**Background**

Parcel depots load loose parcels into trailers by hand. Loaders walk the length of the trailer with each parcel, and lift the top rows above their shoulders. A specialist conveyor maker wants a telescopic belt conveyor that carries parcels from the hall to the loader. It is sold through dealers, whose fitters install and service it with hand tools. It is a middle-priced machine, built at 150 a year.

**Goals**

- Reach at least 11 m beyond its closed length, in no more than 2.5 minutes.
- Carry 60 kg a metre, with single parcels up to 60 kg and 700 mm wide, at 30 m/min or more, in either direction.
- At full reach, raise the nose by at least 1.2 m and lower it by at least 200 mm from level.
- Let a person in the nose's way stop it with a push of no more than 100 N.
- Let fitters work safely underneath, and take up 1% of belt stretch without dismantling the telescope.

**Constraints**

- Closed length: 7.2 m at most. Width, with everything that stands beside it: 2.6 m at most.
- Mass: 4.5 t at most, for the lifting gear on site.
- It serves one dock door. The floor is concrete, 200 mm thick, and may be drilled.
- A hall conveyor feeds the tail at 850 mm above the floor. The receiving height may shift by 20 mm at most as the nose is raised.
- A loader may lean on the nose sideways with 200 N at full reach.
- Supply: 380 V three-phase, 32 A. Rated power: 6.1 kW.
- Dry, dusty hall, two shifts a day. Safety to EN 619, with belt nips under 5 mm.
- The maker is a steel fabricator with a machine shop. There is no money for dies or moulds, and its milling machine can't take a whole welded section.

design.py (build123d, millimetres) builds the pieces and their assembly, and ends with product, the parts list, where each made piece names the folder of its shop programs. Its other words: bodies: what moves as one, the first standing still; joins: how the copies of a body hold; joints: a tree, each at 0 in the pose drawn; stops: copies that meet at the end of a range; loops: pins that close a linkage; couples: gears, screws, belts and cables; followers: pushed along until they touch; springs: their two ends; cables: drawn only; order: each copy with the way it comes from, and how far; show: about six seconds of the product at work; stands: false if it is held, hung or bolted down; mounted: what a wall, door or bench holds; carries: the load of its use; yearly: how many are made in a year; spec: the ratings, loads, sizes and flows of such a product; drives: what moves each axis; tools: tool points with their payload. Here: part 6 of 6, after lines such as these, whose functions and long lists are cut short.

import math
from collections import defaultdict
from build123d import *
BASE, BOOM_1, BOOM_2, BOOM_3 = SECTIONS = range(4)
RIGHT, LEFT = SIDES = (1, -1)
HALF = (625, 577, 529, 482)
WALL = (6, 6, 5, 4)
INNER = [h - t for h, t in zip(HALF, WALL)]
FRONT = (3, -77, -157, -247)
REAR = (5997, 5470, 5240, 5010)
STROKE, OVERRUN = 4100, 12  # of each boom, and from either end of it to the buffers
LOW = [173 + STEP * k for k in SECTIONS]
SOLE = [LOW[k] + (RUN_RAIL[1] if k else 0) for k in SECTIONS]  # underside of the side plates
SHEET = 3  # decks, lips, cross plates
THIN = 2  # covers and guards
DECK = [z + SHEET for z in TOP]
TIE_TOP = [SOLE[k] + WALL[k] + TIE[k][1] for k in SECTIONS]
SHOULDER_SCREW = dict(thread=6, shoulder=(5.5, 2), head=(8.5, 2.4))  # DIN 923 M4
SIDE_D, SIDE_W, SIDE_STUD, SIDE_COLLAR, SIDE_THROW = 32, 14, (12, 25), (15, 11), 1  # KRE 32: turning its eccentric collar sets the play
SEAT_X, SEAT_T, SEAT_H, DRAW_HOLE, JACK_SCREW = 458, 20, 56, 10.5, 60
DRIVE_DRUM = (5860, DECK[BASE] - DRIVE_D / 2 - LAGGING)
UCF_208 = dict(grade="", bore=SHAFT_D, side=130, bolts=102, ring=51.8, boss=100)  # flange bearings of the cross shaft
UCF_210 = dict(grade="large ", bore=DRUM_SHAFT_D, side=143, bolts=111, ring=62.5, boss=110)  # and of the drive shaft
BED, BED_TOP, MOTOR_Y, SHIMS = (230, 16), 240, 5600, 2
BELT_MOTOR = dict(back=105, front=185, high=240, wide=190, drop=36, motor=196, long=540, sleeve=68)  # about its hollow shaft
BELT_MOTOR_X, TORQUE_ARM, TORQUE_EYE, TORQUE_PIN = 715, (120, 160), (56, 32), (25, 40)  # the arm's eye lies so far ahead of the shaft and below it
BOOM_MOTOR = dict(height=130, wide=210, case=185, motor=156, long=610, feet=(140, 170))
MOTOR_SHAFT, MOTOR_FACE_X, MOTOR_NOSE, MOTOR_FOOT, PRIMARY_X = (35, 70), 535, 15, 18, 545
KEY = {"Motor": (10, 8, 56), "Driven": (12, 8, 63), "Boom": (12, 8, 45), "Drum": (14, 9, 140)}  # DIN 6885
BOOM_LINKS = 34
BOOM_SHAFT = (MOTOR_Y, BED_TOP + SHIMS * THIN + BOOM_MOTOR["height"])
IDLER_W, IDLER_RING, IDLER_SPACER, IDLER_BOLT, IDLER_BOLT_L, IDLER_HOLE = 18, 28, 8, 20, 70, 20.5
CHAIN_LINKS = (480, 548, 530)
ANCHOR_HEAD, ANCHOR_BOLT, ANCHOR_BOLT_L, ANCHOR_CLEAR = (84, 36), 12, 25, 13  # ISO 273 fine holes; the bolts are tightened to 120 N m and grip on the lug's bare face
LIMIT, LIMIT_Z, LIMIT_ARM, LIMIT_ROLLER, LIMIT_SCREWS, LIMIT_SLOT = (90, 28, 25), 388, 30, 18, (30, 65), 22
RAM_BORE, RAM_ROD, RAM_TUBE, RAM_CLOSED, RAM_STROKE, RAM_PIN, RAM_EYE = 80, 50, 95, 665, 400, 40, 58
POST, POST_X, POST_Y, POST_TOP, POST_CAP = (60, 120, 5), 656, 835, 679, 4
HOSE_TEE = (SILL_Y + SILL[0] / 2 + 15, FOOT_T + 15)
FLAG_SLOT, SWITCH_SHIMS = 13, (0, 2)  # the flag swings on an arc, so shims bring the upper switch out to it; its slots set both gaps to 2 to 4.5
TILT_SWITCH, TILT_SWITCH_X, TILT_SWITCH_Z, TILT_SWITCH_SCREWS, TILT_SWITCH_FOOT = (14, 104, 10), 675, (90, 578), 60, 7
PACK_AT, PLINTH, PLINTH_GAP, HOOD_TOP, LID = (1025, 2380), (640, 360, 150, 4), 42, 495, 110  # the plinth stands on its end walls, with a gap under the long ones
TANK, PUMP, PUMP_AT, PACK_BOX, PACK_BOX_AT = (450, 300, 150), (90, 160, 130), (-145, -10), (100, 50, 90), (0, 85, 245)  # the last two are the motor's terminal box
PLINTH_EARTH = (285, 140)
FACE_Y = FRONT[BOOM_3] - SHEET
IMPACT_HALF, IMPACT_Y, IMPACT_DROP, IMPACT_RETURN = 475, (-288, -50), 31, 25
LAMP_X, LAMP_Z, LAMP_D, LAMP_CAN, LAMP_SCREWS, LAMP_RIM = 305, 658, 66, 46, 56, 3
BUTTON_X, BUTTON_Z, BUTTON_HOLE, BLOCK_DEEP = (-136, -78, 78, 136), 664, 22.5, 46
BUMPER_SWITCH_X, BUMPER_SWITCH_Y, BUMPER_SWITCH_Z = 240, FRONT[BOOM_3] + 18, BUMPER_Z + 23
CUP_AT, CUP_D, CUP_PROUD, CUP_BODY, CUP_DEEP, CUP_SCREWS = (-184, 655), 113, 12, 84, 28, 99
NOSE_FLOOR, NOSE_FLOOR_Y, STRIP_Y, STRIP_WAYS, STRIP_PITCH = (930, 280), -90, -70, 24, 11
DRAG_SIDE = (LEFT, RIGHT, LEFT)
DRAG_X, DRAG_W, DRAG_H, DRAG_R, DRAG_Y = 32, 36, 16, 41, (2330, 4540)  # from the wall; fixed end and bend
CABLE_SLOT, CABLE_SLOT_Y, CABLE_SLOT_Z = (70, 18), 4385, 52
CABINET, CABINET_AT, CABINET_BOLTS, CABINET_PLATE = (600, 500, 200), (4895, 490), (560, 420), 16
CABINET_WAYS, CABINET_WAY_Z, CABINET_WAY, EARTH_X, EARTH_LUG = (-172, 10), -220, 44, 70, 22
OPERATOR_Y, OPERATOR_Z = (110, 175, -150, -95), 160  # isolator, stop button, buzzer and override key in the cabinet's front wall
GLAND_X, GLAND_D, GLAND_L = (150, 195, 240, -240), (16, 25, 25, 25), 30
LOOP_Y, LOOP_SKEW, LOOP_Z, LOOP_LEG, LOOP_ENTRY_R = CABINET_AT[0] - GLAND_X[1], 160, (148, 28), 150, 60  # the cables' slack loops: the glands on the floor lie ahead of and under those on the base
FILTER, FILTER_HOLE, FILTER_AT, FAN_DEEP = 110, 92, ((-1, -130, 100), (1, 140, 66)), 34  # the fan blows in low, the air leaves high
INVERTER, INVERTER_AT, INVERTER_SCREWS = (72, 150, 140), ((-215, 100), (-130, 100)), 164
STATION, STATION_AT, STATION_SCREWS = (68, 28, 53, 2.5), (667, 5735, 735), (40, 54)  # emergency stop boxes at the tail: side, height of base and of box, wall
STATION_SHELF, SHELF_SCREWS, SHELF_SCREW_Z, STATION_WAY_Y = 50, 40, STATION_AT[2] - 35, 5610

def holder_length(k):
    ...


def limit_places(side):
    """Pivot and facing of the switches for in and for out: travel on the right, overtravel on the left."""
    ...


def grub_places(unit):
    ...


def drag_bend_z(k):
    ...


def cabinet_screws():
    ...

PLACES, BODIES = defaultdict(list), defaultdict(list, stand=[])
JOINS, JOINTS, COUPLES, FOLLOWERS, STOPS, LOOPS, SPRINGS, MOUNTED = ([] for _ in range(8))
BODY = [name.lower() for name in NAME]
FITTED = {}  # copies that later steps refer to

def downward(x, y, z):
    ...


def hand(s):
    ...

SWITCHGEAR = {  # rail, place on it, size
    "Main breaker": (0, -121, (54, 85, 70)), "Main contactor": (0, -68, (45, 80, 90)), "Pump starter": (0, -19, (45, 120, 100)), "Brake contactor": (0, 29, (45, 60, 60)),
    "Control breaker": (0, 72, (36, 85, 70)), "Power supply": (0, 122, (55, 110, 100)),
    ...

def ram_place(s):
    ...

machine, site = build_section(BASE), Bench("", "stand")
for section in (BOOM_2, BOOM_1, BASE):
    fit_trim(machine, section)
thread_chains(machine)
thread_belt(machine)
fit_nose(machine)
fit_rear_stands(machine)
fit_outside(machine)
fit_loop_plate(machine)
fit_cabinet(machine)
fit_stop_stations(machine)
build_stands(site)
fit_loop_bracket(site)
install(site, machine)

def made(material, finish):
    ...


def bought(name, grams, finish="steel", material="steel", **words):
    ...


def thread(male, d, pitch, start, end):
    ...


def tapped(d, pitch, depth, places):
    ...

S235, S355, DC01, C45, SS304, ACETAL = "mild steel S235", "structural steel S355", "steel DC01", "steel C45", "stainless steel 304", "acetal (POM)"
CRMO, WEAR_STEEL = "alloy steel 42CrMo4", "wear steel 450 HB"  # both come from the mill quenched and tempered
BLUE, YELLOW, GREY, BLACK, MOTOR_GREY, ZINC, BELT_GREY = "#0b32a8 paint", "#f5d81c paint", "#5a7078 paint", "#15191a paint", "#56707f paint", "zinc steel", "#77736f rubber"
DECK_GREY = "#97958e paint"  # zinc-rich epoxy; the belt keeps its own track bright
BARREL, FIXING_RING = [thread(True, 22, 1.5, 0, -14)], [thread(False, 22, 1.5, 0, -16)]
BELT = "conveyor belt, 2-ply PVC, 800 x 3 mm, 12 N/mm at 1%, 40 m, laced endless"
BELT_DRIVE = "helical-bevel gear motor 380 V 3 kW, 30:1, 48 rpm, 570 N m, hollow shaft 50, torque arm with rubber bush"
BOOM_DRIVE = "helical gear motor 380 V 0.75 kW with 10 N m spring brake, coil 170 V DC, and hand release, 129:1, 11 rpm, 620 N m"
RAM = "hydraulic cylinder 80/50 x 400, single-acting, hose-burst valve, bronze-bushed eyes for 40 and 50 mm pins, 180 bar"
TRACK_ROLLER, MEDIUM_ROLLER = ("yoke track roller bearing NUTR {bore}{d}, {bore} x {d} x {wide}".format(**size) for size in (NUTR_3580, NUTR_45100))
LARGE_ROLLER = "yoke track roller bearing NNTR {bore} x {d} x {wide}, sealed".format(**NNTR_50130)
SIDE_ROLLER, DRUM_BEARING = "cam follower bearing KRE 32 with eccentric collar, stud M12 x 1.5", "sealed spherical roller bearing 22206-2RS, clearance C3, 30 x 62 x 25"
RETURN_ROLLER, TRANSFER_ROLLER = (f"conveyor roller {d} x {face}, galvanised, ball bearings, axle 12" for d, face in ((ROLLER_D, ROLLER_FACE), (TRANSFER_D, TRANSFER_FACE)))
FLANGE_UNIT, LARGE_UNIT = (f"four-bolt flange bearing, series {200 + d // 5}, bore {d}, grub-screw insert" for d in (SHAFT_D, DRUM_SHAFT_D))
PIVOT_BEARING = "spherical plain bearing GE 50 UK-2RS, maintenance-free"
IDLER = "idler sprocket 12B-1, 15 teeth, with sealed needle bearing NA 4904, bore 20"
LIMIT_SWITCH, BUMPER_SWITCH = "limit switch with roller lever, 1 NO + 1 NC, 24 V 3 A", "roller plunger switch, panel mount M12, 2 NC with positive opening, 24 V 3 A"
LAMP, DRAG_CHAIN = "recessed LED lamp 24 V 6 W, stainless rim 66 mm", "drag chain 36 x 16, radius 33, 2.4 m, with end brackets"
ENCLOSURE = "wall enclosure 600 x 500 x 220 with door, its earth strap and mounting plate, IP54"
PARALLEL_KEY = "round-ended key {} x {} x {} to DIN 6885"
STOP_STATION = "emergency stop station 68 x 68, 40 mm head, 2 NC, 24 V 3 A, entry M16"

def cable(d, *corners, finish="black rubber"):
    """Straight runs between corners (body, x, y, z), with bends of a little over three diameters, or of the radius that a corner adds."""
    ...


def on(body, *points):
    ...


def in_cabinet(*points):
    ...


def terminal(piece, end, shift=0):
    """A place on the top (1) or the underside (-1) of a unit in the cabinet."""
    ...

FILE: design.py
def cabinet_looms():
    links = [  # from, to, height of the run across, distance from the back
        (terminal("Main breaker", -1), terminal("Main contactor", -1, -10), 60, 45), (terminal("Main breaker", -1, -18), terminal("Control breaker", -1), 50, 30),
        (terminal("Control breaker", 1, 6), terminal("Power supply", 1), 210, 45), (terminal("Control breaker", 1), terminal("Brake contactor", 1), 200, 30),
        (terminal("Main contactor", 1), terminal("Pump starter", 1), 215, 45), (terminal("Boom breaker", -1, -10), terminal("Belt breaker", -1), -142, 38),
        (terminal("Pump starter", -1), terminal("Cabinet terminals", 1), 30, 40), (terminal("Brake contactor", -1), terminal("Controller", 1, 30), 28, 52),
        (terminal("Power supply", -1), terminal("Controller", 1, 15), 40, 62), (terminal("Safety relay", 1), terminal("Main contactor", -1, 10), 50, 75),
        (terminal("Controller", -1, 30), terminal("Safety relay", -1), -115, 30), (terminal("Controller", -1, 55), terminal("Cabinet terminals", -1, -42), -125, 40),
        (terminal("Bumper relay", -1), terminal("Controller", -1, 20), -135, 70),
    ]
    looms = [in_cabinet((*a, z), (a[0], y, z), (b[0], y, z), (*b, z)) for a, b, y, z in links]
    lane, contactor, branch = -76, terminal("Main contactor", 1, -12), terminal("Boom breaker", -1, -4)
    looms.append(in_cabinet((*contactor, 35), (contactor[0], 200, 35), (lane, 200, 35), (lane, -142, 35), (branch[0], -142, 35), (*branch, 35)))
    looms.append(in_cabinet((*terminal("Bumper relay", 1), 40), (*terminal("Brake contactor", -1, -5), 40)))
    relay, off = terminal("Bumper relay", 1), terminal("Boom inverter", 0, INVERTER[0] / 2)
    looms.append(in_cabinet((*relay, 96), (relay[0], 45, 96), (off[0], 45, 96)))
    for drive, z in (("Belt", 68), ("Boom", 60)):  # power from below, signals from above
        side, top = terminal("Controller", 0, -SWITCHGEAR["Controller"][2][0] / 2), terminal(f"{drive} inverter", 1)
        looms.append(in_cabinet((*terminal(f"{drive} breaker", 1), 64), (*terminal(f"{drive} inverter", -1), 64)))
        looms.append(in_cabinet((*side, z), (lane, side[1], z), (lane, 205, z), (top[0], 205, z), (*top, z)))
    (isolator, stop, buzzer, key), back, z = OPERATOR_Y, CABINET[0] / 2 - THIN - BLOCK_DEEP, OPERATOR_Z
    feed, breaker, relay, output = terminal("Cabinet terminals", 1, 27), terminal("Main breaker", 1), terminal("Safety relay", 0), terminal("Controller", -1, 45)
    fan, rectifier, brake = terminal("Controller", -1, -25), terminal("Brake rectifier", 1), terminal("Brake contactor", -1, 12)
    bridge, bridged = terminal("Back-off relay", -1), terminal("Bumper relay", -1, 6)
    looms += [
        in_cabinet((*feed, 35), (feed[0], 25, 35), (feed[0], 25, z), (feed[0], isolator - 15, z), (back, isolator - 15, z)),
        in_cabinet((back, isolator + 15, z), (breaker[0], isolator + 15, z), (breaker[0], 228, z), (breaker[0], 228, 45), (*breaker, 45)),
        in_cabinet((back, stop, z + 10), (relay[0], stop, z + 10), (*relay, z + 10), (*relay, CABINET_PLATE + 5 + SWITCHGEAR["Safety relay"][2][2])),
        in_cabinet((*rectifier, 26), (rectifier[0], 18, 26), (brake[0], 18, 26), (*brake, 55)),
        in_cabinet((*bridge, 85), (bridge[0], -112, 85), (bridged[0], -112, 45), (*bridged, 45)),
        in_cabinet((back, key, z), (relay[0], key, z), (relay[0], relay[1] - 40, 100)),
        in_cabinet((FAN_DEEP - CABINET[0] / 2, *FILTER_AT[0][1:]), (fan[0], *FILTER_AT[0][1:]), (fan[0], FILTER_AT[0][1], 40), (*fan, 40)),
        in_cabinet((back, buzzer, z), (output[0], buzzer, z), (output[0], buzzer, 60), (*output, 60)),
    ]
    x, y = terminal("Cabinet terminals", -1, -20)
    earth = in_cabinet((x, y, 28), (x, -155, 28), (EARTH_X, -155, THIN + 3), (EARTH_X, CABINET_WAY_Z + EARTH_LUG, THIN + 3))
    return [cable(6, *loom, finish="dark grey plastic") for loom in looms] + [cable(4, *earth, finish="green plastic")]


def from_cabinet(start, depth, lift, lane):
    """From a terminal down to a grommet, and through the wall to a lane inside the base."""
    way = in_cabinet((*start, depth), (start[0], CABINET_WAY_Z + lift, depth))
    return way + [(BODY[BASE], lane, *way[-1][2:])]


def base_cables():
    edge, wall, lane = MOTOR_Y - BED[0] / 2 + 4, INNER[BASE] - LIMIT[2] / 2, -558
    x, z = MOTOR_FACE_X - MOTOR_NOSE - BOOM_MOTOR["case"] - 70, BOOM_SHAFT[1] + BOOM_MOTOR["motor"] / 2 + 22
    cables = [cable(10, *from_cabinet(terminal("Boom inverter", -1, -32), 110, 0, lane), *on("base", (lane, edge + 7, BED_TOP + 11), (x, edge + 7, BED_TOP + 11), (x, edge + 7, z), (x, MOTOR_Y - 50, z)))]
    way = in_cabinet((GLAND_X[3], terminal("Belt inverter", -1)[1], 112), (GLAND_X[3], -150, 112), (GLAND_X[3], -210, CABINET[2] / 2), (GLAND_X[3], -320, CABINET[2] / 2))
    x, y, z = -BELT_MOTOR_X - BELT_MOTOR["wide"] / 2, DRIVE_DRUM[0] - BELT_MOTOR["front"] - 120, DRIVE_DRUM[1] - BELT_MOTOR["drop"] - BELT_MOTOR["motor"] / 2 - 22
    rise = CABINET_AT[0] + CABINET[0] / 2 + 20
    cables.append(cable(10, *way, *on("base", (x, rise, way[-1][3]), (x, rise, z), (x, y, z))))
    for s, lane, shift in ((RIGHT, -535, -9), (LEFT, -545, -2)):
        (near, _), (far, _) = limit_places(s)
        tail, x = LIMIT[0] - LIMIT[1] / 2, s * wall
        across = on("base", (lane, edge, BED_TOP + 3), (x, edge, BED_TOP + 3), (x, edge, LIMIT_Z), (x, near + LIMIT[1] / 2, LIMIT_Z))
        cables.append(cable(6, *from_cabinet(terminal("Controller", -1, shift), 45, -6, lane), *across))
        cables.append(cable(6, *on("base", (x, near - tail, LIMIT_Z), (x, far + tail, LIMIT_Z))))
    return cables


def station_cables():
    """From each emergency stop of the tail through the wall, down to the motor bed, and by the rear grommet to the safety relay."""
    (x, y, z), edge, drop, cables = STATION_AT, MOTOR_Y + BED[0] / 2 - 4, INNER[BASE] - 21, []
    z += STATION[1] / 2
    for s, depth, across in ((RIGHT, 80, [(drop, edge, BED_TOP + 3), (18 - drop, edge, BED_TOP + 3)]), (LEFT, 88, [(-drop, edge, BED_TOP + 12)])):
        start, level, way = terminal("Safety relay", -1), CABINET_WAY_Z + s * 9, CABINET_WAYS[0] - 8
        inside = in_cabinet((way, level, -55), (way, level, depth), (start[0], level, depth), (*start, depth))
        cables.append(cable(6, *on("base", (s * x, y - 15, z), (s * x, STATION_WAY_Y, z), (s * drop, STATION_WAY_Y, z), (s * drop, edge, z), *across), *inside))
    return cables


def nose_cables():
    lanes = [DRAG_SIDE[k] * (INNER[k] - DRAG_X - 76) for k in SECTIONS[:3]] + [-SEAT_X]
    way = from_cabinet(terminal("Controller", -1, 8), 55, 0, lanes[BASE]) + on("base", (lanes[BASE], DRAG_Y[1], TIE_TOP[BASE] + 6))
    for k, s in enumerate(DRAG_SIDE):  # along the ties, through the drag chain and into the next boom
        x, z, r, slot = s * (INNER[k] - DRAG_X), drag_bend_z(k), DRAG_R - DRAG_H / 2, LOW[k + 1] + CABLE_SLOT_Z
        way += on(BODY[k], (lanes[k], DRAG_Y[0] - 60, TIE_TOP[k] + 6), (x, DRAG_Y[0] - 60, z - r))
        way += on(BODY[k + 1], (x, DRAG_Y[1] + r, z - r, r), (x, DRAG_Y[1] + r, z + r + 1, r), (x, CABLE_SLOT_Y + 80, z + r + 1), (s * (HALF[k + 1] + 29), CABLE_SLOT_Y + 28, slot))
        if k != BOOM_2:
            way += on(BODY[k + 1], (s * (HALF[k + 1] - 50), CABLE_SLOT_Y - 40, slot), (lanes[k + 1], CABLE_SLOT_Y - 40, TIE_TOP[k + 1] + 6))
    nose, z, back = BODY[BOOM_3], SOLE[BOOM_3] + WALL[BOOM_3] + THIN + 16, FRONT[BOOM_3] + BLOCK_DEEP
    way += on(nose, (lanes[-1], CABLE_SLOT_Y - 20, slot), (lanes[-1], STRIP_Y + 80, TIE_TOP[BOOM_3] + 6), (-60.5, STRIP_Y + 80, z), (-60.5, STRIP_Y + 15, z))
    ends = [[(x, back + 22, BUTTON_Z), (x, back, BUTTON_Z)] for x in (0, *BUTTON_X)]
    for s in SIDES:
        stick = HALF[BOOM_3] - CUP_DEEP - BLOCK_DEEP
        ends += [[(s * x, y + 22, high), (s * x, y, high)] for x, y, high in ((LAMP_X, FACE_Y + 45, LAMP_Z), (BUMPER_SWITCH_X, BUMPER_SWITCH_Y + 9, BUMPER_SWITCH_Z + 15))]
        ends.append([(s * (stick - 22), *CUP_AT), (s * stick, *CUP_AT)])
    leads = [on(nose, (11 * i - 49.5, STRIP_Y - 15, z), (11 * i - 49.5, STRIP_Y - 37, z), *end) for i, end in enumerate(sorted(ends))]
    return [cable(4.4, *way, finish="grey rubber")] + [cable(5, *lead) for lead in leads]


def floor_cables():
    def from_gland(x, lane):
        """Out of the cabinet, through the loop plate, round a free loop under the base that opens as it tilts, and through the floor bracket out to a lane."""
        start, y, (high, low) = terminal("Cabinet terminals", -1)[1], CABINET_AT[0] - x, LOOP_Z
        way, r = in_cabinet((x, start, 38), (x, start - 30, 38), (x, start - 135, CABINET[2] / 2)), math.hypot(LOOP_SKEW, high - low) / 2
        tip = GLAND_L + LOOP_LEG + r - HALF[BASE]
        return way + on("base", (way[-1][1], y, high, LOOP_ENTRY_R), (tip, y, high, r)) + on("stand", (tip, y - LOOP_SKEW, low, r), (lane, y - LOOP_SKEW, low))

    (pack_x, pack_y), slot, low, top = PACK_AT, PLINTH[2] + 45, *TILT_SWITCH_Z
    outside, inside = pack_x - PLINTH[0] / 2 - 62, pack_x - PLINTH[0] / 2 + 48
    switches, pump, supply = LOOP_Y - 30, LOOP_Y, CABINET_AT[0] - GLAND_X[2] - LOOP_SKEW  # the first two turn back round the bracket's rear end
    near, far = -700, -730
    tee, tee_z = HOSE_TEE
    box_x, box_y, box_z = Vector(*PACK_AT, PLINTH[2]) + PACK_BOX_AT
    pump_x, pump_y, pump_z = Vector(*PACK_AT, PLINTH[2]) + (*PUMP_AT, TANK[2] + PUMP[2] / 2)
    cables = [
        cable(16, *from_gland(GLAND_X[2], near), *on("stand", (near - 100, supply, 8), (-950, supply, 8), (-950, REAR[BASE], 8))),
        cable(12, *from_gland(GLAND_X[1], far), *on("stand", (far, pump, 6), (outside, pump, 6), (outside, pack_y + 30, 6), (outside, pack_y + 30, slot), (inside, pack_y + 30, slot), (inside, box_y + 5, box_z), (box_x - PACK_BOX[0] / 2, box_y + 5, box_z))),
        cable(6, *from_gland(GLAND_X[0], near), *on("stand", (near, switches, 3), (570, switches, 3), (570, tee + 90, 3), (570, tee + 90, low), (TILT_SWITCH_X, tee + 90, low), (TILT_SWITCH_X, POST_Y + 80, low), (TILT_SWITCH_X, POST_Y, low - 3))),
        cable(5, *on("stand", *[(TILT_SWITCH_X, POST_Y + y, z) for y, z in ((0, low + 3), (30, low + 3), (30, top), (-SWITCH_SHIMS[1] * THIN, top))])),
        cable(16, *on("stand", (pump_x - PUMP[0] / 2, pack_y - 28, pump_z), (inside, pack_y - 28, pump_z), (inside, pack_y - 28, slot), (outside, pack_y - 28, slot), (outside, pack_y - 28, 8), (0, pack_y - 28, 8), (0, tee + 200, 8), (0, tee + 100, tee_z), (0, tee + 34, tee_z))),
    ]
    lug_x, lug_y = pack_x + PLINTH_EARTH[0], pack_y + PLINTH_EARTH[1] - EARTH_LUG
    cables += [  # from the pump motor's terminal box to the lowering valve, and to the plinth
        cable(5, *on("stand", (box_x - PACK_BOX[0] / 2, box_y + 15, box_z + 20), (pump_x, box_y + 15, box_z + 20), (pump_x, pump_y + PUMP[1] / 2, box_z + 20))),
        cable(4, *on("stand", (box_x + PACK_BOX[0] / 2, box_y + 10, box_z), (lug_x, box_y + 10, box_z), (lug_x, box_y + 10, PLINTH[2] + 3), (lug_x, lug_y, PLINTH[2] + 3)), finish="green plastic"),
    ]
    for s in SIDES:
        port = (ram_place(s) * Pos(-s * 25, -RAM_TUBE / 2 - 15, 115)).position
        cables.append(cable(16, *on("stand", (s * 35, tee, tee_z), (s * 645, tee, tee_z)), *on(f"{hand(s)} ram", (s * 645, port.Y, port.Z), port)))
    return cables


# Rails: 380 V 3~, 15 A at full load, from the building (5 x 6 mm2) through terminals, isolator and 25 A main breaker;
# 24 V 5 A, earthed, from the power supply behind the 2 A control breaker, fused 2 A for the nose and 2 A for the rest. Only 24 V goes into the booms.
# The main contactor feeds every drive. The safety relay drops it, the brake contactor and the lowering valve.
# The bumper relay cuts the boom inverter's safe torque off and drops the brake contactor, one pole of which opens the rectifier's DC side. The brake bites within 50 ms,
# and from 6 m/min, with the give of the three chain stages, the nose stands after 13 of the 15.5 that the bumper has left.
# For backing off, a joystick's two extra "in" contacts work both channels of the back-off relay: its three NO contacts bridge the bumper relay's (torque off twice, brake),
# and its NC contact breaks the inverter's "out" input. The override key, while it is held, bridges the overtravel switches.
# Belt motor, 6.6 A: 16 A breaker and belt inverter, 7.5 A; 4 x 1.5 mm2 through a gland under the cabinet.
# Boom motor, 2 A: 6 A breaker and boom inverter, 2.5 A; its brake, 0.2 A: control breaker, brake contactor and rectifier; three phases, earth and the coil's pair in 7 x 1 mm2 through the rear grommet.
# Pump motor, 4.9 A: pump starter; lowering valve, 24 V 0.8 A: controller output; both in 7 x 1.5 mm2 along the floor.
# Earth: a core to each motor, and a lug each for cabinet with base, and for plinth with hood.
# Travel switches: controller inputs; overtravel switches: safety relay; 4 x 0.5 mm2 a side. Tilt switches: controller inputs, 4 x 0.5 mm2 along the floor.
# Nose, 23 of the 24 cores in six chain cables of 4 x 0.25 mm2 to the terminal strip: emergency stop on both channels of the safety relay (4); bumper switches on both of the bumper relay (4);
# four buttons and the two joysticks in parallel on controller inputs (8); back-off contacts (4); supply, and two lamps, 0.5 A, on a controller output (3).
# Tail: two emergency stops, 4 x 0.5 mm2 each, in series with the others on both channels.
# Cabinet: emergency stop in series with that of the nose; override key on the safety relay; buzzer lamp and fan on controller outputs. Three 3/8 hoses join pump, tee and rams.
# Supply, pump and tilt-switch cables are fine-stranded and rubber-sheathed. Each hangs in a slack loop, with no ties, between a gland on the base and one on the floor.
CABLES = cabinet_looms() + base_cables() + station_cables() + nose_cables() + floor_cables()

PIECES = {
    "Base side right": made(S355, BLUE),
    "Base side left": made(S355, BLUE),
    "Base deck": made(S235, DECK_GREY),
    "Deck panel": made(S235, DECK_GREY),
    "Panel rib": made(S235, DECK_GREY),
    "Base rib": made(S235, BLUE),
    "Base tie": made(S235, BLUE),
    "Base anchor bar": made(S355, BLUE),
    "Rest bar": made(S355, BLUE),
    "Base lip bar": made(S235, BLUE),
    "Base bulkhead": made(S355, BLUE),
    "Base inner bulkhead": made(S355, BLUE),
    "Base front gusset": made(S235, BLUE),
    "Base cross plate": made(S235, BLUE),
    "Base lip": made(SS304, "stainless steel"),
    "Base brush holder right": made("aluminium 6063-T6", "aluminium"),
    "Base brush holder left": made("aluminium 6063-T6", "aluminium"),
    "Base brush": bought(f"strip brush, nylon bristles 40 mm in a galvanised back, {holder_length(BASE) - 20} mm long", 190, "#4b4b4e plastic", "PA6"),
    "Boom 1 side right": made(S355, BLUE),
    "Boom 1 side left": made(S355, BLUE),
    "Boom 1 deck": made(S235, DECK_GREY),
    "Boom 1 rib": made(S235, BLUE),
    "Boom 1 tie": made(S235, BLUE),
    "Boom 1 floor": made(DC01, BLUE),
    "Boom 1 front panel": made(DC01, BLUE),
    "Boom 1 idler shroud": made(DC01, BLUE),
    "Boom 1 middle panel": made(DC01, BLUE),
    "Boom 1 anchor bar": made(S355, BLUE),
    "Boom 1 tail bar": made(S355, BLUE),
    "Boom 1 tail post": made(S355, BLUE),
    "Rocker boss": made(S355, BLUE),
    "Tail rocker": made(S355, BLUE),
    "Boom 1 tail stud": made(CRMO, BLUE),
    "Boom 1 rear gusset": made(S235, BLUE),
    "Boom 1 lip bar": made(S235, BLUE),
    "Boom 1 bulkhead": made(S355, BLUE),
    "Boom 1 front gusset": made(S235, BLUE),
    "Boom 1 cross plate": made(S235, BLUE),
    "Boom 1 lip": made(SS304, "stainless steel"),
    "Boom 1 brush holder right": made("aluminium 6063-T6", "aluminium"),
    "Boom 1 brush holder left": made("aluminium 6063-T6", "aluminium"),
    "Boom 1 brush": bought(f"strip brush, nylon bristles 40 mm in a galvanised back, {holder_length(BOOM_1) - 20} mm long", 140, "#4b4b4e plastic", "PA6"),
    "Boom 2 side right": made(S355, BLUE),
    "Boom 2 side left": made(S355, BLUE),
    "Boom 2 deck": made(S235, DECK_GREY),
    "Boom 2 rib": made(S235, BLUE),
    "Boom 2 tie": made(S235, BLUE),
    "Boom 2 floor": made(DC01, BLUE),
    "Boom 2 front panel": made(DC01, BLUE),
    "Boom 2 idler shroud": made(DC01, BLUE),
    "Boom 2 middle panel": made(DC01, BLUE),
    "Boom 2 tail bar": made(S355, BLUE),
    "Boom 2 tail post": made(S355, BLUE),
    "Boom 2 tail stud": made(CRMO, BLUE),
    "Boom 2 rear gusset": made(S235, BLUE),
    "Boom 2 lip bar": made(S235, BLUE),
    "Boom 2 bulkhead": made(S355, BLUE),
    "Boom 2 front gusset": made(S235, BLUE),
    "Boom 2 cross plate": made(S235, BLUE),
    "Boom 2 lip": made(SS304, "stainless steel"),
    "Boom 2 brush holder right": made("aluminium 6063-T6", "aluminium"),
    "Boom 2 brush holder left": made("aluminium 6063-T6", "aluminium"),
    "Boom 2 brush": bought(f"strip brush, nylon bristles 40 mm in a galvanised back, {holder_length(BOOM_2) - 20} mm long", 105, "#4b4b4e plastic", "PA6"),
    "Boom 3 side right": made(S355, BLUE),
    "Boom 3 side left": made(S355, BLUE),
    "Boom 3 deck": made(S235, DECK_GREY),
    "Boom 3 rib": made(S235, BLUE),
    "Boom 3 tie": made(S235, BLUE),
    "Boom 3 floor": made(DC01, BLUE),
    "Boom 3 front panel": made(DC01, BLUE),
    "Boom 3 middle panel": made(DC01, BLUE),
    "Boom 3 tail bar": made(S355, BLUE),
    "Boom 3 tail post": made(S355, BLUE),
    "Boom 3 tail stud": made(CRMO, BLUE),
    "Running rail": made(WEAR_STEEL, BLUE),
    "Foot bar": made(S355, BLUE),
    "Floor rib": made(DC01, BLUE),
    "Upper rail": made(WEAR_STEEL, BLUE),
    "Rail packing": made(S355, BLUE),
    "Lower rail": made(S355, BLUE),
    "Roller cheek": made(S355, BLUE),
    "Inner cheek": made(S355, BLUE),
    "Large roller cheek": made(S355, BLUE),
    "Large inner cheek": made(S355, BLUE),
    "Pin keeper": made(S355, BLUE),
    "Roller pin": made(C45, ZINC),
    "Large roller pin": made(C45, ZINC),
    "Standoff": made(S235, BLUE),
    "Roller cap": made(C45, ZINC),
    "Medium roller cap": made(C45, ZINC),
    "Side roller block": made(S235, BLUE),
    "Stop block": made(S235, ZINC),
    "Wear pad": made(ACETAL, "white plastic"),
    "Corner lip": made(SS304, "stainless steel"),
    "Hatch": made(DC01, BLUE),
    "Rear guard": made(DC01, BLUE),
    "Belly guard": made(DC01, BLUE),
    "Guard filler": made(S235, BLUE),
    "Toe guard": made(DC01, BLUE),
    "Tail plate": made(S235, BLUE),
    "Draw seat": made(S235, BLUE),
    "Jack seat": made(S235, BLUE),
    "Take-up seat": made(S235, BLUE),
    "Drum tube": made(S235, ZINC),
    "Bearing housing": made(S235, ZINC),
    "Drum axle": made(C45, "steel"),
    "Drive tube": made(S235, GREY),
    "Lagging": made("rubber NR", "black rubber"),
    "Drive end plate": made(S235, GREY),
    "Drive shaft": made(CRMO, "steel"),
    "Torque pin": made(S355, BLUE),
    "Roller bracket": made(S235, BLUE),
    "Transfer bracket": made(S235, BLUE),
    "Motor bed": made(S235, BLUE),
    "Bearing pad": made(S235, BLUE),
    "Large bearing pad": made(S235, BLUE),
    "Cross shaft": made(CRMO, "steel"),
    "Motor hub": made(C45, "steel"),
    "Driven hub": made(C45, "steel"),
    "Boom hub": made(C45, "steel"),
    "Motor shim": made(DC01, ZINC),
    "Idler plate": made(S355, BLUE),
    "Long idler plate": made(S355, BLUE),
    "Idler pad": made(S355, BLUE),
    "Idler stud": made(CRMO, "steel"),
    "Idler slide": made(S355, ZINC),
    "Idler leg": made(S355, BLUE),
    "Chain skid": made(ACETAL, "black plastic"),

    "Skid stool": made(S235, BLUE),
    "Chain guard": made(S235, BLUE),
    "Idler spacer": made(C45, ZINC),
    "Short idler spacer": made(C45, ZINC),
    "Slot cover": made(DC01, ZINC),
    "Anchor lug": made(S355, BLUE),
    "Chain anchor": made(C45, ZINC),
    "Hanging anchor": made(C45, ZINC),
    "Switch cam": made(S235, ZINC),
    "Drag chain tray": made(S235, BLUE),
    "Glide tray": made(S235, BLUE),
    "Ram doubler": made(S355, BLUE),
    "Ram trunnion": made(S355, BLUE),
    "Ram cap": made(S235, "steel"),
    "Ram lug": made(S355, BLUE),
    "Ram pin": made(C45, ZINC),
    "Safety strut": made(S355, YELLOW),
    "Strut lug": made(S355, BLUE),
    "Strut pin": made(C45, ZINC),
    "Pivot doubler": made(S355, BLUE),
    "Pivot boss": made(S355, BLUE),
    "Pivot pin": made(C45, ZINC),
    "Shaft seat": made(S355, BLUE),
    "Stand upright": made(S235, BLUE),
    "Stand gusset": made(S235, BLUE),
    "Rear foot": made(S235, BLUE),
    "Front foot": made(S235, BLUE),
    "Sill": made(S235, BLUE),
    "Guide post": made(S235, BLUE),
    "Post cap": made(S235, BLUE),
    "Nylon pad": made("PA6", "white plastic"),
    "Cover frame": made(S235, BLUE),
    "Cover stay": made(S235, BLUE),
    "Post cover right": made(DC01, GREY),
    "Post cover left": made(DC01, GREY),
    "Cover foot": made(DC01, GREY),
    "Tilt flag": made(S355, BLUE),
    "Switch shim": made(DC01, ZINC),
    "Station shelf": made(S235, BLUE),
    "Loop plate": made(S235, BLUE),
    "Loop bracket": made(S235, BLUE),
    "Plinth": made(DC01, BLACK),
    "Plinth lug": made(S235, BLACK),
    "Hood wall": made(DC01, BLACK),
    "Hood lid": made(DC01, BLACK),
    "Face tab": made(S235, BLUE),
    "Nose floor": made(DC01, BLUE),
    "Nose bar": made(S235, BLUE),
    "Face plate": made(S235, BLUE),
    "Bumper housing": made(DC01, BLUE),
    "Bumper": made(DC01, YELLOW),
    "Spring stud": made(S235, YELLOW),
    "Switch stud": made(S235, YELLOW),
    "Switch shelf": made(S235, BLUE),
    "Guide pin": made(SS304, "stainless steel"),
    "Bumper spring": made("spring steel", ZINC),
    "Button guard": made(DC01, YELLOW),
    "Guard rib": made(S235, YELLOW),
    "Impact plate": made(SS304, "stainless steel"),
    "Joystick cup": made(ACETAL, "#f5d81c plastic"),
    "Legend plate": made(SS304, "stainless steel"),
    "Draw bolt": {"bought": "ISO4017 M10x70"},
    "Take-up bolt": {"bought": "ISO4017 M10x180"},
    "Jack screw": {"bought": "ISO4017 M10x60"},
    "Long jack screw": {"bought": "ISO4017 M10x90"},
    "Roller bolt": {"bought": "ISO4017 M10x80"},
    "Large roller bolt": {"bought": "ISO4017 M10x110"},
    "Roller cap screw": {"bought": "ISO10642 M8x20", "finish": ZINC},
    "Pack bolt": {"bought": "ISO4762 M8x20"},
    "Anchor bolt": bought("hexagon screw, ISO 4017 M12 x 25, grade 10.9", 37, threads=[thread(True, ANCHOR_BOLT, 1.75, 0, -ANCHOR_BOLT_L)]),
    "Strip screw": {"bought": "ISO4762 M4x14"},
    "Flange unit bolt": {"bought": "ISO4017 M14x30"},
    "Motor bolt": {"bought": "ISO4017 M12x35"},
    "Stop screw": {"bought": "ISO10642 M6x16", "finish": BLUE},
    "Ram cap screw": {"bought": "ISO10642 M8x25", "finish": ZINC},
    "Pad bolt": {"bought": "ISO10642 M6x30", "finish": ZINC},
    "Lip screw": {"bought": "ISO10642 M4x8", "finish": ZINC},
    "Cup screw": {"bought": "ISO10642 M4x16", "finish": ZINC},
    "Switch screw": {"bought": "ISO7380 M6x16", "finish": ZINC},
    "Cover screw": {"bought": "ISO7380 M6x10", "finish": ZINC},
    "Hatch screw": {"bought": "ISO7380 M6x8", "finish": ZINC},
    "Pad screw": {"bought": "ISO7380 M6x20", "finish": ZINC},
    "Brush screw": {"bought": "ISO7380 M5x8", "finish": ZINC},
    "Tilt switch screw": {"bought": "ISO7380 M4x16", "finish": ZINC},
    "Bracket screw": {"bought": "ISO7380 M4x8", "finish": ZINC},
    "Panel screw": {"bought": "ISO7380 M4x6", "finish": ZINC},
    "Lamp screw": {"bought": "ISO7380 M3x6", "finish": ZINC},
    "Set screw": {"bought": "ISO4026 M8x10"},
    "Pack nut": {"bought": "ISO4032 M8"},
    "Lock nut": {"bought": "ISO4032 M10"},
    "Idler nut": {"bought": "ISO4032 M20"},
    "Stud nut": {"bought": "ISO4032 M16"},
    "Earth nut": {"bought": "ISO4032 M6"},
    "Clinch nut": {"bought": "CLINCH M4"},
    "Bearing inner ring": bought(DRUM_BEARING, 120),
    "Bearing outer ring": bought(DRUM_BEARING, 220),
    "Floor anchor": bought("bonded concrete anchor M16 x 170 with washer and nut, set 125 deep", 270, ZINC),
    "Wedge anchor": bought("concrete wedge anchor M8 x 50 with washer and nut, set 30 deep", 24, ZINC),
    "Axle circlip": bought("shaft circlip DIN 471 30 x 1.5", 3.3, "blackened steel", "spring steel", flexible=True),
    "Torque circlip": bought("shaft circlip DIN 471 25 x 1.2", 2, "blackened steel", "spring steel", flexible=True),
    "Ram circlip": bought("shaft circlip DIN 471 40 x 1.75", 6, "blackened steel", "spring steel", flexible=True),
    "Pivot circlip": bought("shaft circlip DIN 471 50 x 2", 10, "blackened steel", "spring steel", flexible=True),
    "Motor key": bought(PARALLEL_KEY.format(*KEY["Motor"]), 34),
    "Driven key": bought(PARALLEL_KEY.format(*KEY["Driven"]), 46),
    "Boom key": bought(PARALLEL_KEY.format(*KEY["Boom"]), 32),
    "Drum key": bought(PARALLEL_KEY.format(*KEY["Drum"]), 135),
    "Locking assembly": bought("self-centring locking assembly (cone clamp) for belt drums, 50 x 80, 8 screws M8", 1200),
    "Idler bolt": bought("hexagon bolt with shank, ISO 4014 M20 x 70, grade 10.9", 245, threads=[thread(True, IDLER_BOLT, 2.5, -24, -70)]),
    "Shoulder screw": bought("slotted shoulder screw DIN 923 M4, shoulder 5.5 x 2", 1.9, ZINC, threads=[thread(True, 4, 0.7, 0, -SHOULDER_SCREW["thread"])]),
    "Shaft end washer": bought("retaining washer for a 50 mm hollow shaft, 13.5 x 64 x 8", 190, ZINC),
    "Earth lug": bought("crimp ring lug M6, 6 mm2, for the earth wire", 3.5, ZINC, "copper"),
    "Track roller race": bought(TRACK_ROLLER, 270),
    "Track roller": bought(TRACK_ROLLER, 570),
    "Medium track roller race": bought(MEDIUM_ROLLER, 380),
    "Medium track roller": bought(MEDIUM_ROLLER, 1050),
    "Large track roller race": bought(LARGE_ROLLER, 900),
    "Large track roller": bought(LARGE_ROLLER, 4300),
    "Rocker bush": bought("wrapped composite bush 45 x 50 x 30, steel lined with bronze and PTFE", 85),
    "Side roller stud": bought(SIDE_ROLLER, 65, threads=[thread(True, SIDE_STUD[0], 1.5, -SIDE_W / 2 - 2 - SIDE_COLLAR[1], -SIDE_W / 2 - 1 - SIDE_STUD[1])]),
    "Side roller": bought(SIDE_ROLLER, 45),
    "Side roller nut": bought("flange nut M12 x 1.5", 18, ZINC, threads=[thread(False, SIDE_STUD[0], 1.5, 0, 12)]),
    "Buffer": bought("rubber buffer 30 x 20, stud M8 x 20", 35, "black rubber", "rubber", threads=[thread(True, 8, 1.25, 0, -20)]),
    "Return roller axle": bought(RETURN_ROLLER, 850),
    "Return roller": bought(RETURN_ROLLER, 1700, ZINC),
    "Transfer roller axle": bought(TRANSFER_ROLLER, 850),
    "Transfer roller": bought(TRANSFER_ROLLER, 2100, ZINC),
    "Flange unit housing": bought(FLANGE_UNIT, 1620, BLUE, "cast iron"),
    "Flange unit insert": bought(FLANGE_UNIT, 280, threads=tapped(8, 1.25, 10, grub_places(UCF_208))),
    "Flange unit cap": bought("snap-on end cap for a series 208 bearing", 20, "black plastic", "PP", flexible=True),
    "Large flange unit housing": bought(LARGE_UNIT, 2000, BLUE, "cast iron"),
    "Large flange unit insert": bought(LARGE_UNIT, 420, threads=tapped(8, 1.25, 10, grub_places(UCF_210))),
    "Large flange unit cap": bought("snap-on end cap for a series 210 bearing", 24, "black plastic", "PP", flexible=True),
    "Open bearing cap": bought("snap-on open cap for a series 210 bearing", 21, "black plastic", "PP", flexible=True),
    "Pivot bearing inner ring": bought(PIVOT_BEARING, 300),
    "Pivot bearing outer ring": bought(PIVOT_BEARING, 260),
    "Primary sprocket": bought("weld-on sprocket 16B-1, 17 hardened teeth, bore 70", 1300),
    "Boom sprocket": bought("weld-on sprocket 12B-1, 15 hardened teeth, bore 60", 290),
    "Idler race": bought(IDLER, 60),
    "Idler sprocket": bought(IDLER, 450),
    "Boom motor chain": bought(f"roller chain 16B-1, {BOOM_LINKS} links, for two 17-tooth sprockets", 2330, "blackened steel"),
    "Base chain": bought(f"roller chain 12B-1 heavy, 40 kN, {CHAIN_LINKS[BASE]} pitches", 13400, "blackened steel"),
    "Boom 1 chain": bought(f"roller chain 12B-1 heavy, 40 kN, {CHAIN_LINKS[BOOM_1]} pitches", 15300, "blackened steel"),
    "Boom 2 chain": bought(f"roller chain 12B-1 heavy, 40 kN, {CHAIN_LINKS[BOOM_2]} pitches", 14700, "blackened steel"),
    "Belt in base": bought(BELT, 46000, BELT_GREY, "rubber"),
    "Belt in boom 1": bought(BELT, 29000, BELT_GREY, "rubber"),
    "Belt in boom 2": bought(BELT, 29000, BELT_GREY, "rubber"),
    "Belt in boom 3": bought(BELT, 26000, BELT_GREY, "rubber"),
    "Belt gearmotor": bought(BELT_DRIVE, 72000, MOTOR_GREY, "cast iron"),
    "Belt gearmotor shaft": bought(BELT_DRIVE, 2900),
    "Boom gearmotor": bought(BOOM_DRIVE, 42000, MOTOR_GREY, "cast iron"),
    "Boom gearmotor shaft": bought(BOOM_DRIVE, 1400),
    "Ram barrel": bought(RAM, 13000, BLACK),
    "Ram rod": bought(RAM, 8500, "chrome"),
    "Ram eye": bought(RAM, 3800, "#4a4a4c paint"),
    "Power pack": bought("hydraulic power pack 380 V 2.2 kW, 9 l/min at 110 bar, 20 l tank, relief and check valves, 24 V lowering valve with throttle", 58000, MOTOR_GREY),
    "Hose tee": bought("weld-on hydraulic tee block, 3 x G 3/8", 280, BLUE),
    "Limit switch": bought(LIMIT_SWITCH, 130, "#2f6f8f paint", "aluminium", threads=tapped(6, 1, 15, [downward(x, 0, 0) for x in LIMIT_SCREWS])),
    "Limit switch lever": bought(LIMIT_SWITCH, 25, ZINC),
    "Tilt switch": bought("inductive bar switch 24 V, NC, senses at 8 mm", 45, "#27408f plastic", "PA6"),
    "Bumper switch": bought(BUMPER_SWITCH, 50, "black plastic", "PA6", threads=[thread(True, 12, 1, 0, 13)]),
    "Bumper switch plunger": bought(BUMPER_SWITCH, 8),
    "Bumper switch nut": bought("switch nut M12 x 1", 1.3, ZINC, threads=[thread(False, 12, 1, 0, 3)]),
    "Emergency stop": bought("emergency stop button 22 mm, 32 mm head, twist release", 25, "red plastic", "PA6", threads=BARREL),
    "Stop station base": bought(STOP_STATION, 40, "grey plastic", "ABS"),
    "Stop station lid": bought(STOP_STATION, 40, "yellow plastic", "ABS"),
    "Stop station button": bought(STOP_STATION, 60, "red plastic", "PA6"),
    "Light button": bought("push button 22 mm, latching, black", 15, "black plastic", "PA6", threads=BARREL),
    "Stop button": bought("push button 22 mm, momentary, red", 15, "red plastic", "PA6", threads=BARREL),
    "Run button": bought("push button 22 mm, momentary, green", 15, "green plastic", "PA6", threads=BARREL),
    "Buzzer lamp": bought("buzzer lamp 22 mm, 24 V 0.5 W", 20, "red plastic", "PC", threads=BARREL),
    "Override key": bought("key switch head 22 mm, spring return", 45, "black plastic", "PA6", threads=BARREL),
    "Joystick": bought("joystick 22 mm, four ways, spring return", 40, "black plastic", "PA6", threads=BARREL),
    "Isolator knob": bought("isolator handle 22 mm, plate 64 x 64, lockable", 45, "red plastic", "PA6", threads=BARREL),
    "Contact block": bought("contact block with fixing ring, 2 contacts, 24 V 3 A", 30, "black plastic", "PA6", threads=FIXING_RING),
    "Joystick contacts": bought("contact block with fixing ring, 6 NO (one a way, and two more for in), 24 V 3 A", 75, "black plastic", "PA6", threads=FIXING_RING),
    "Isolator": bought("rotary cam switch 380 V 32 A, 0-1, 3-pole", 145, "black plastic", "PA6", threads=FIXING_RING),
    "Lamp housing": bought(LAMP, 170, "stainless steel", "stainless steel 304"),
    "Lamp LED lens": bought(LAMP, 10, "white plastic", "PC"),
    "Nose terminal strip": bought(f"terminal strip, {STRIP_WAYS} ways, 10 A", 185, "white plastic", "PA6"),
    "Drag chain run": bought(DRAG_CHAIN, 900, "black plastic", "PA6"),
    "Drag chain bend right": bought(DRAG_CHAIN, 90, "black plastic", "PA6"),
    "Drag chain bend left": bought(DRAG_CHAIN, 90, "black plastic", "PA6"),
    "Cabinet": bought(ENCLOSURE, 14000, "light grey paint", threads=tapped(4, 0.7, SHEET, [Pos(x, y, CABINET_PLATE) for x, y in cabinet_screws()])),
    "Cabinet door": bought(ENCLOSURE, 5000, "light grey paint"),
    "Door lock": bought(ENCLOSURE, 90, "chrome", "zinc"),
    "Blanking plug": bought("closed rubber grommet, hole 26, wall 2", 3, "black rubber", "rubber"),
    "Post grommet": bought("open rubber grommet, hole 13, wall 5", 1.5, "black rubber", "rubber"),
    "Wall grommet": bought("open rubber grommet, hole 13, wall 6", 1.5, "black rubber", "rubber"),
    "Grommet": bought("open rubber grommet, hole 44, wall 8", 7, "black rubber", "rubber"),
    "DIN rail": bought("mounting rail EN 60715 35 x 7.5, 350 mm", 117, ZINC),
    "Short DIN rail": bought("mounting rail EN 60715 35 x 7.5, 170 mm", 57, ZINC),
    "Belt inverter": bought("frequency inverter 380 V 3 kW, 7.5 A", 1400, "dark grey plastic", "PC"),
    "Boom inverter": bought("frequency inverter 380 V 0.75 kW, 2.5 A, with safe torque off", 1200, "dark grey plastic", "PC"),
    "Main breaker": bought("circuit breaker 380 V 25 A, 3-pole", 360, "white plastic", "PA6"),
    "Belt breaker": bought("circuit breaker 380 V 16 A, 3-pole", 360, "white plastic", "PA6"),
    "Boom breaker": bought("circuit breaker 380 V 6 A, 3-pole", 360, "white plastic", "PA6"),
    "Control breaker": bought("circuit breaker 380 V 2 A, 2-pole", 240, "white plastic", "PA6"),
    "Main contactor": bought("contactor 380 V 25 A, coil 24 V", 520, "light grey plastic", "PA6"),
    "Pump starter": bought("motor starter with short-circuit and overload trips 380 V 2.2 kW, coil 24 V", 750, "light grey plastic", "PA6"),
    "Brake contactor": bought("contactor 380 V 6 A, 3-pole, coil 24 V", 220, "light grey plastic", "PA6"),
    "Brake rectifier": bought("brake rectifier 380 V to 170 V DC, 1 A, with varistor and terminals for DC-side switching", 110, "grey plastic", "PA6"),
    "Power supply": bought("power supply 380 V to 24 V 120 W, 5 A", 650, "grey plastic", "PA6"),
    "Controller": bought("programmable controller 24 V 8 W, 24 inputs, 16 outputs", 550, "dark grey plastic", "PA6"),
    "Safety relay": bought("safety relay 24 V 2 W, two channels", 200, "yellow plastic", "PA6"),
    "Bumper relay": bought("safety relay 24 V 2 W, two channels", 200, "yellow plastic", "PA6"),
    "Back-off relay": bought("safety relay 24 V 2 W, two channels, 3 NO + 1 NC, force-guided", 170, "yellow plastic", "PA6"),
    "Cabinet terminals": bought("terminal block row, 20 ways with earth and two 2 A fuses for the 24 V, 380 V 32 A", 260, "grey plastic", "PA6"),
    "Gland M25": bought("nylon cable gland M25 x 1.5, 9 to 17 mm", 18, "light grey plastic", "PA6", threads=[thread(True, 25, 1.5, 0, -9)]),
    "Gland nut M25": bought("gland locknut M25 x 1.5", 3, "light grey plastic", "PA6", threads=[thread(False, 25, 1.5, 0, 6)]),
    "Gland M16": bought("nylon cable gland M16 x 1.5, 4.5 to 8 mm", 10, "light grey plastic", "PA6", threads=[thread(True, 16, 1.5, 0, -9)]),
    "Gland nut M16": bought("gland locknut M16 x 1.5", 1.5, "light grey plastic", "PA6", threads=[thread(False, 16, 1.5, 0, 6)]),
    "Filter fan": bought("filter fan 24 V 4 W, 60 m3/h, cut-out 92 x 92", 170, "light grey plastic", "ABS"),
    "Outlet filter": bought("outlet filter, cut-out 92 x 92", 60, "light grey plastic", "ABS"),
}

product = {
    "name": "Four-section telescopic belt conveyor with hydraulic tilt",
    "yearly": 150,
    "pieces": {name: piece if "bought" in piece else {"folder": name.lower().replace(" ", "_").replace("-", "_"), **piece} for name, piece in PIECES.items()},
    "bodies": BODIES,
    "joins": JOINS,
    "joints": sorted(JOINTS, key=lambda j: (j["moves"] not in BODY, j["moves"] in BODY and BODY.index(j["moves"]))),
    "stops": STOPS,
    "loops": LOOPS,
    "couples": COUPLES,
    "followers": FOLLOWERS,
    "springs": SPRINGS,
    "drives": [
        # Both rams lift, at the relief valve's 110 bar, on a 3.9 m arm; the brake is the power pack's check valve and shut lowering valve
        {"joint": "tilt", "by": ["Ram barrel-1", "Ram rod-1"], "rated": 430000, "peak": 430000, "speed": 0.2, "brake": True},
        {"joint": "boom 1", "by": ["Boom gearmotor-1", "Boom gearmotor shaft-1"], "rated": 12500, "peak": 18700, "speed": 52, "brake": True},  # at 50 Hz; the inverter gives the nose 3 to 15 m/min, outward 6 at most
        {"joint": "belt", "by": ["Belt gearmotor-1", "Belt gearmotor shaft-1"], "rated": 570, "peak": 850, "speed": 288},  # 36 m/min at 50 Hz, 15 to 45 on the inverter; 18 m at 60 kg a metre and a friction of 0.3 ask 425 level, and 530 up the full tilt
    ],
    "tools": [{"on": "Impact plate-1", "at": [0, IMPACT_Y[0] + 120, DECK[BOOM_3]], "payload_kg": 60}],
    "carries": [{"on": [FITTED["deck", k]], "newtons": 2450 if k else 3600} for k in SECTIONS],  # 60 kg a metre, with the booms out
    "cables": CABLES,
    "order": site.steps,
    "show": [
        {"move": {"tilt": 3}, "seconds": 1.2},
        {"light": True, "move": {"boom 1": STROKE, "belt": 720}, "seconds": 2.5},
        {"move": {"belt": 1440, "tilt": 0}, "seconds": 1.5, "steady": True},
        {"move": {"boom 1": 0, "belt": 2160}, "seconds": 2},
    ],
    "stands": False,
    "mounted": MOUNTED,
    "spec": {"grams": 3400000, "volts": 380, "watts": 6100},
}
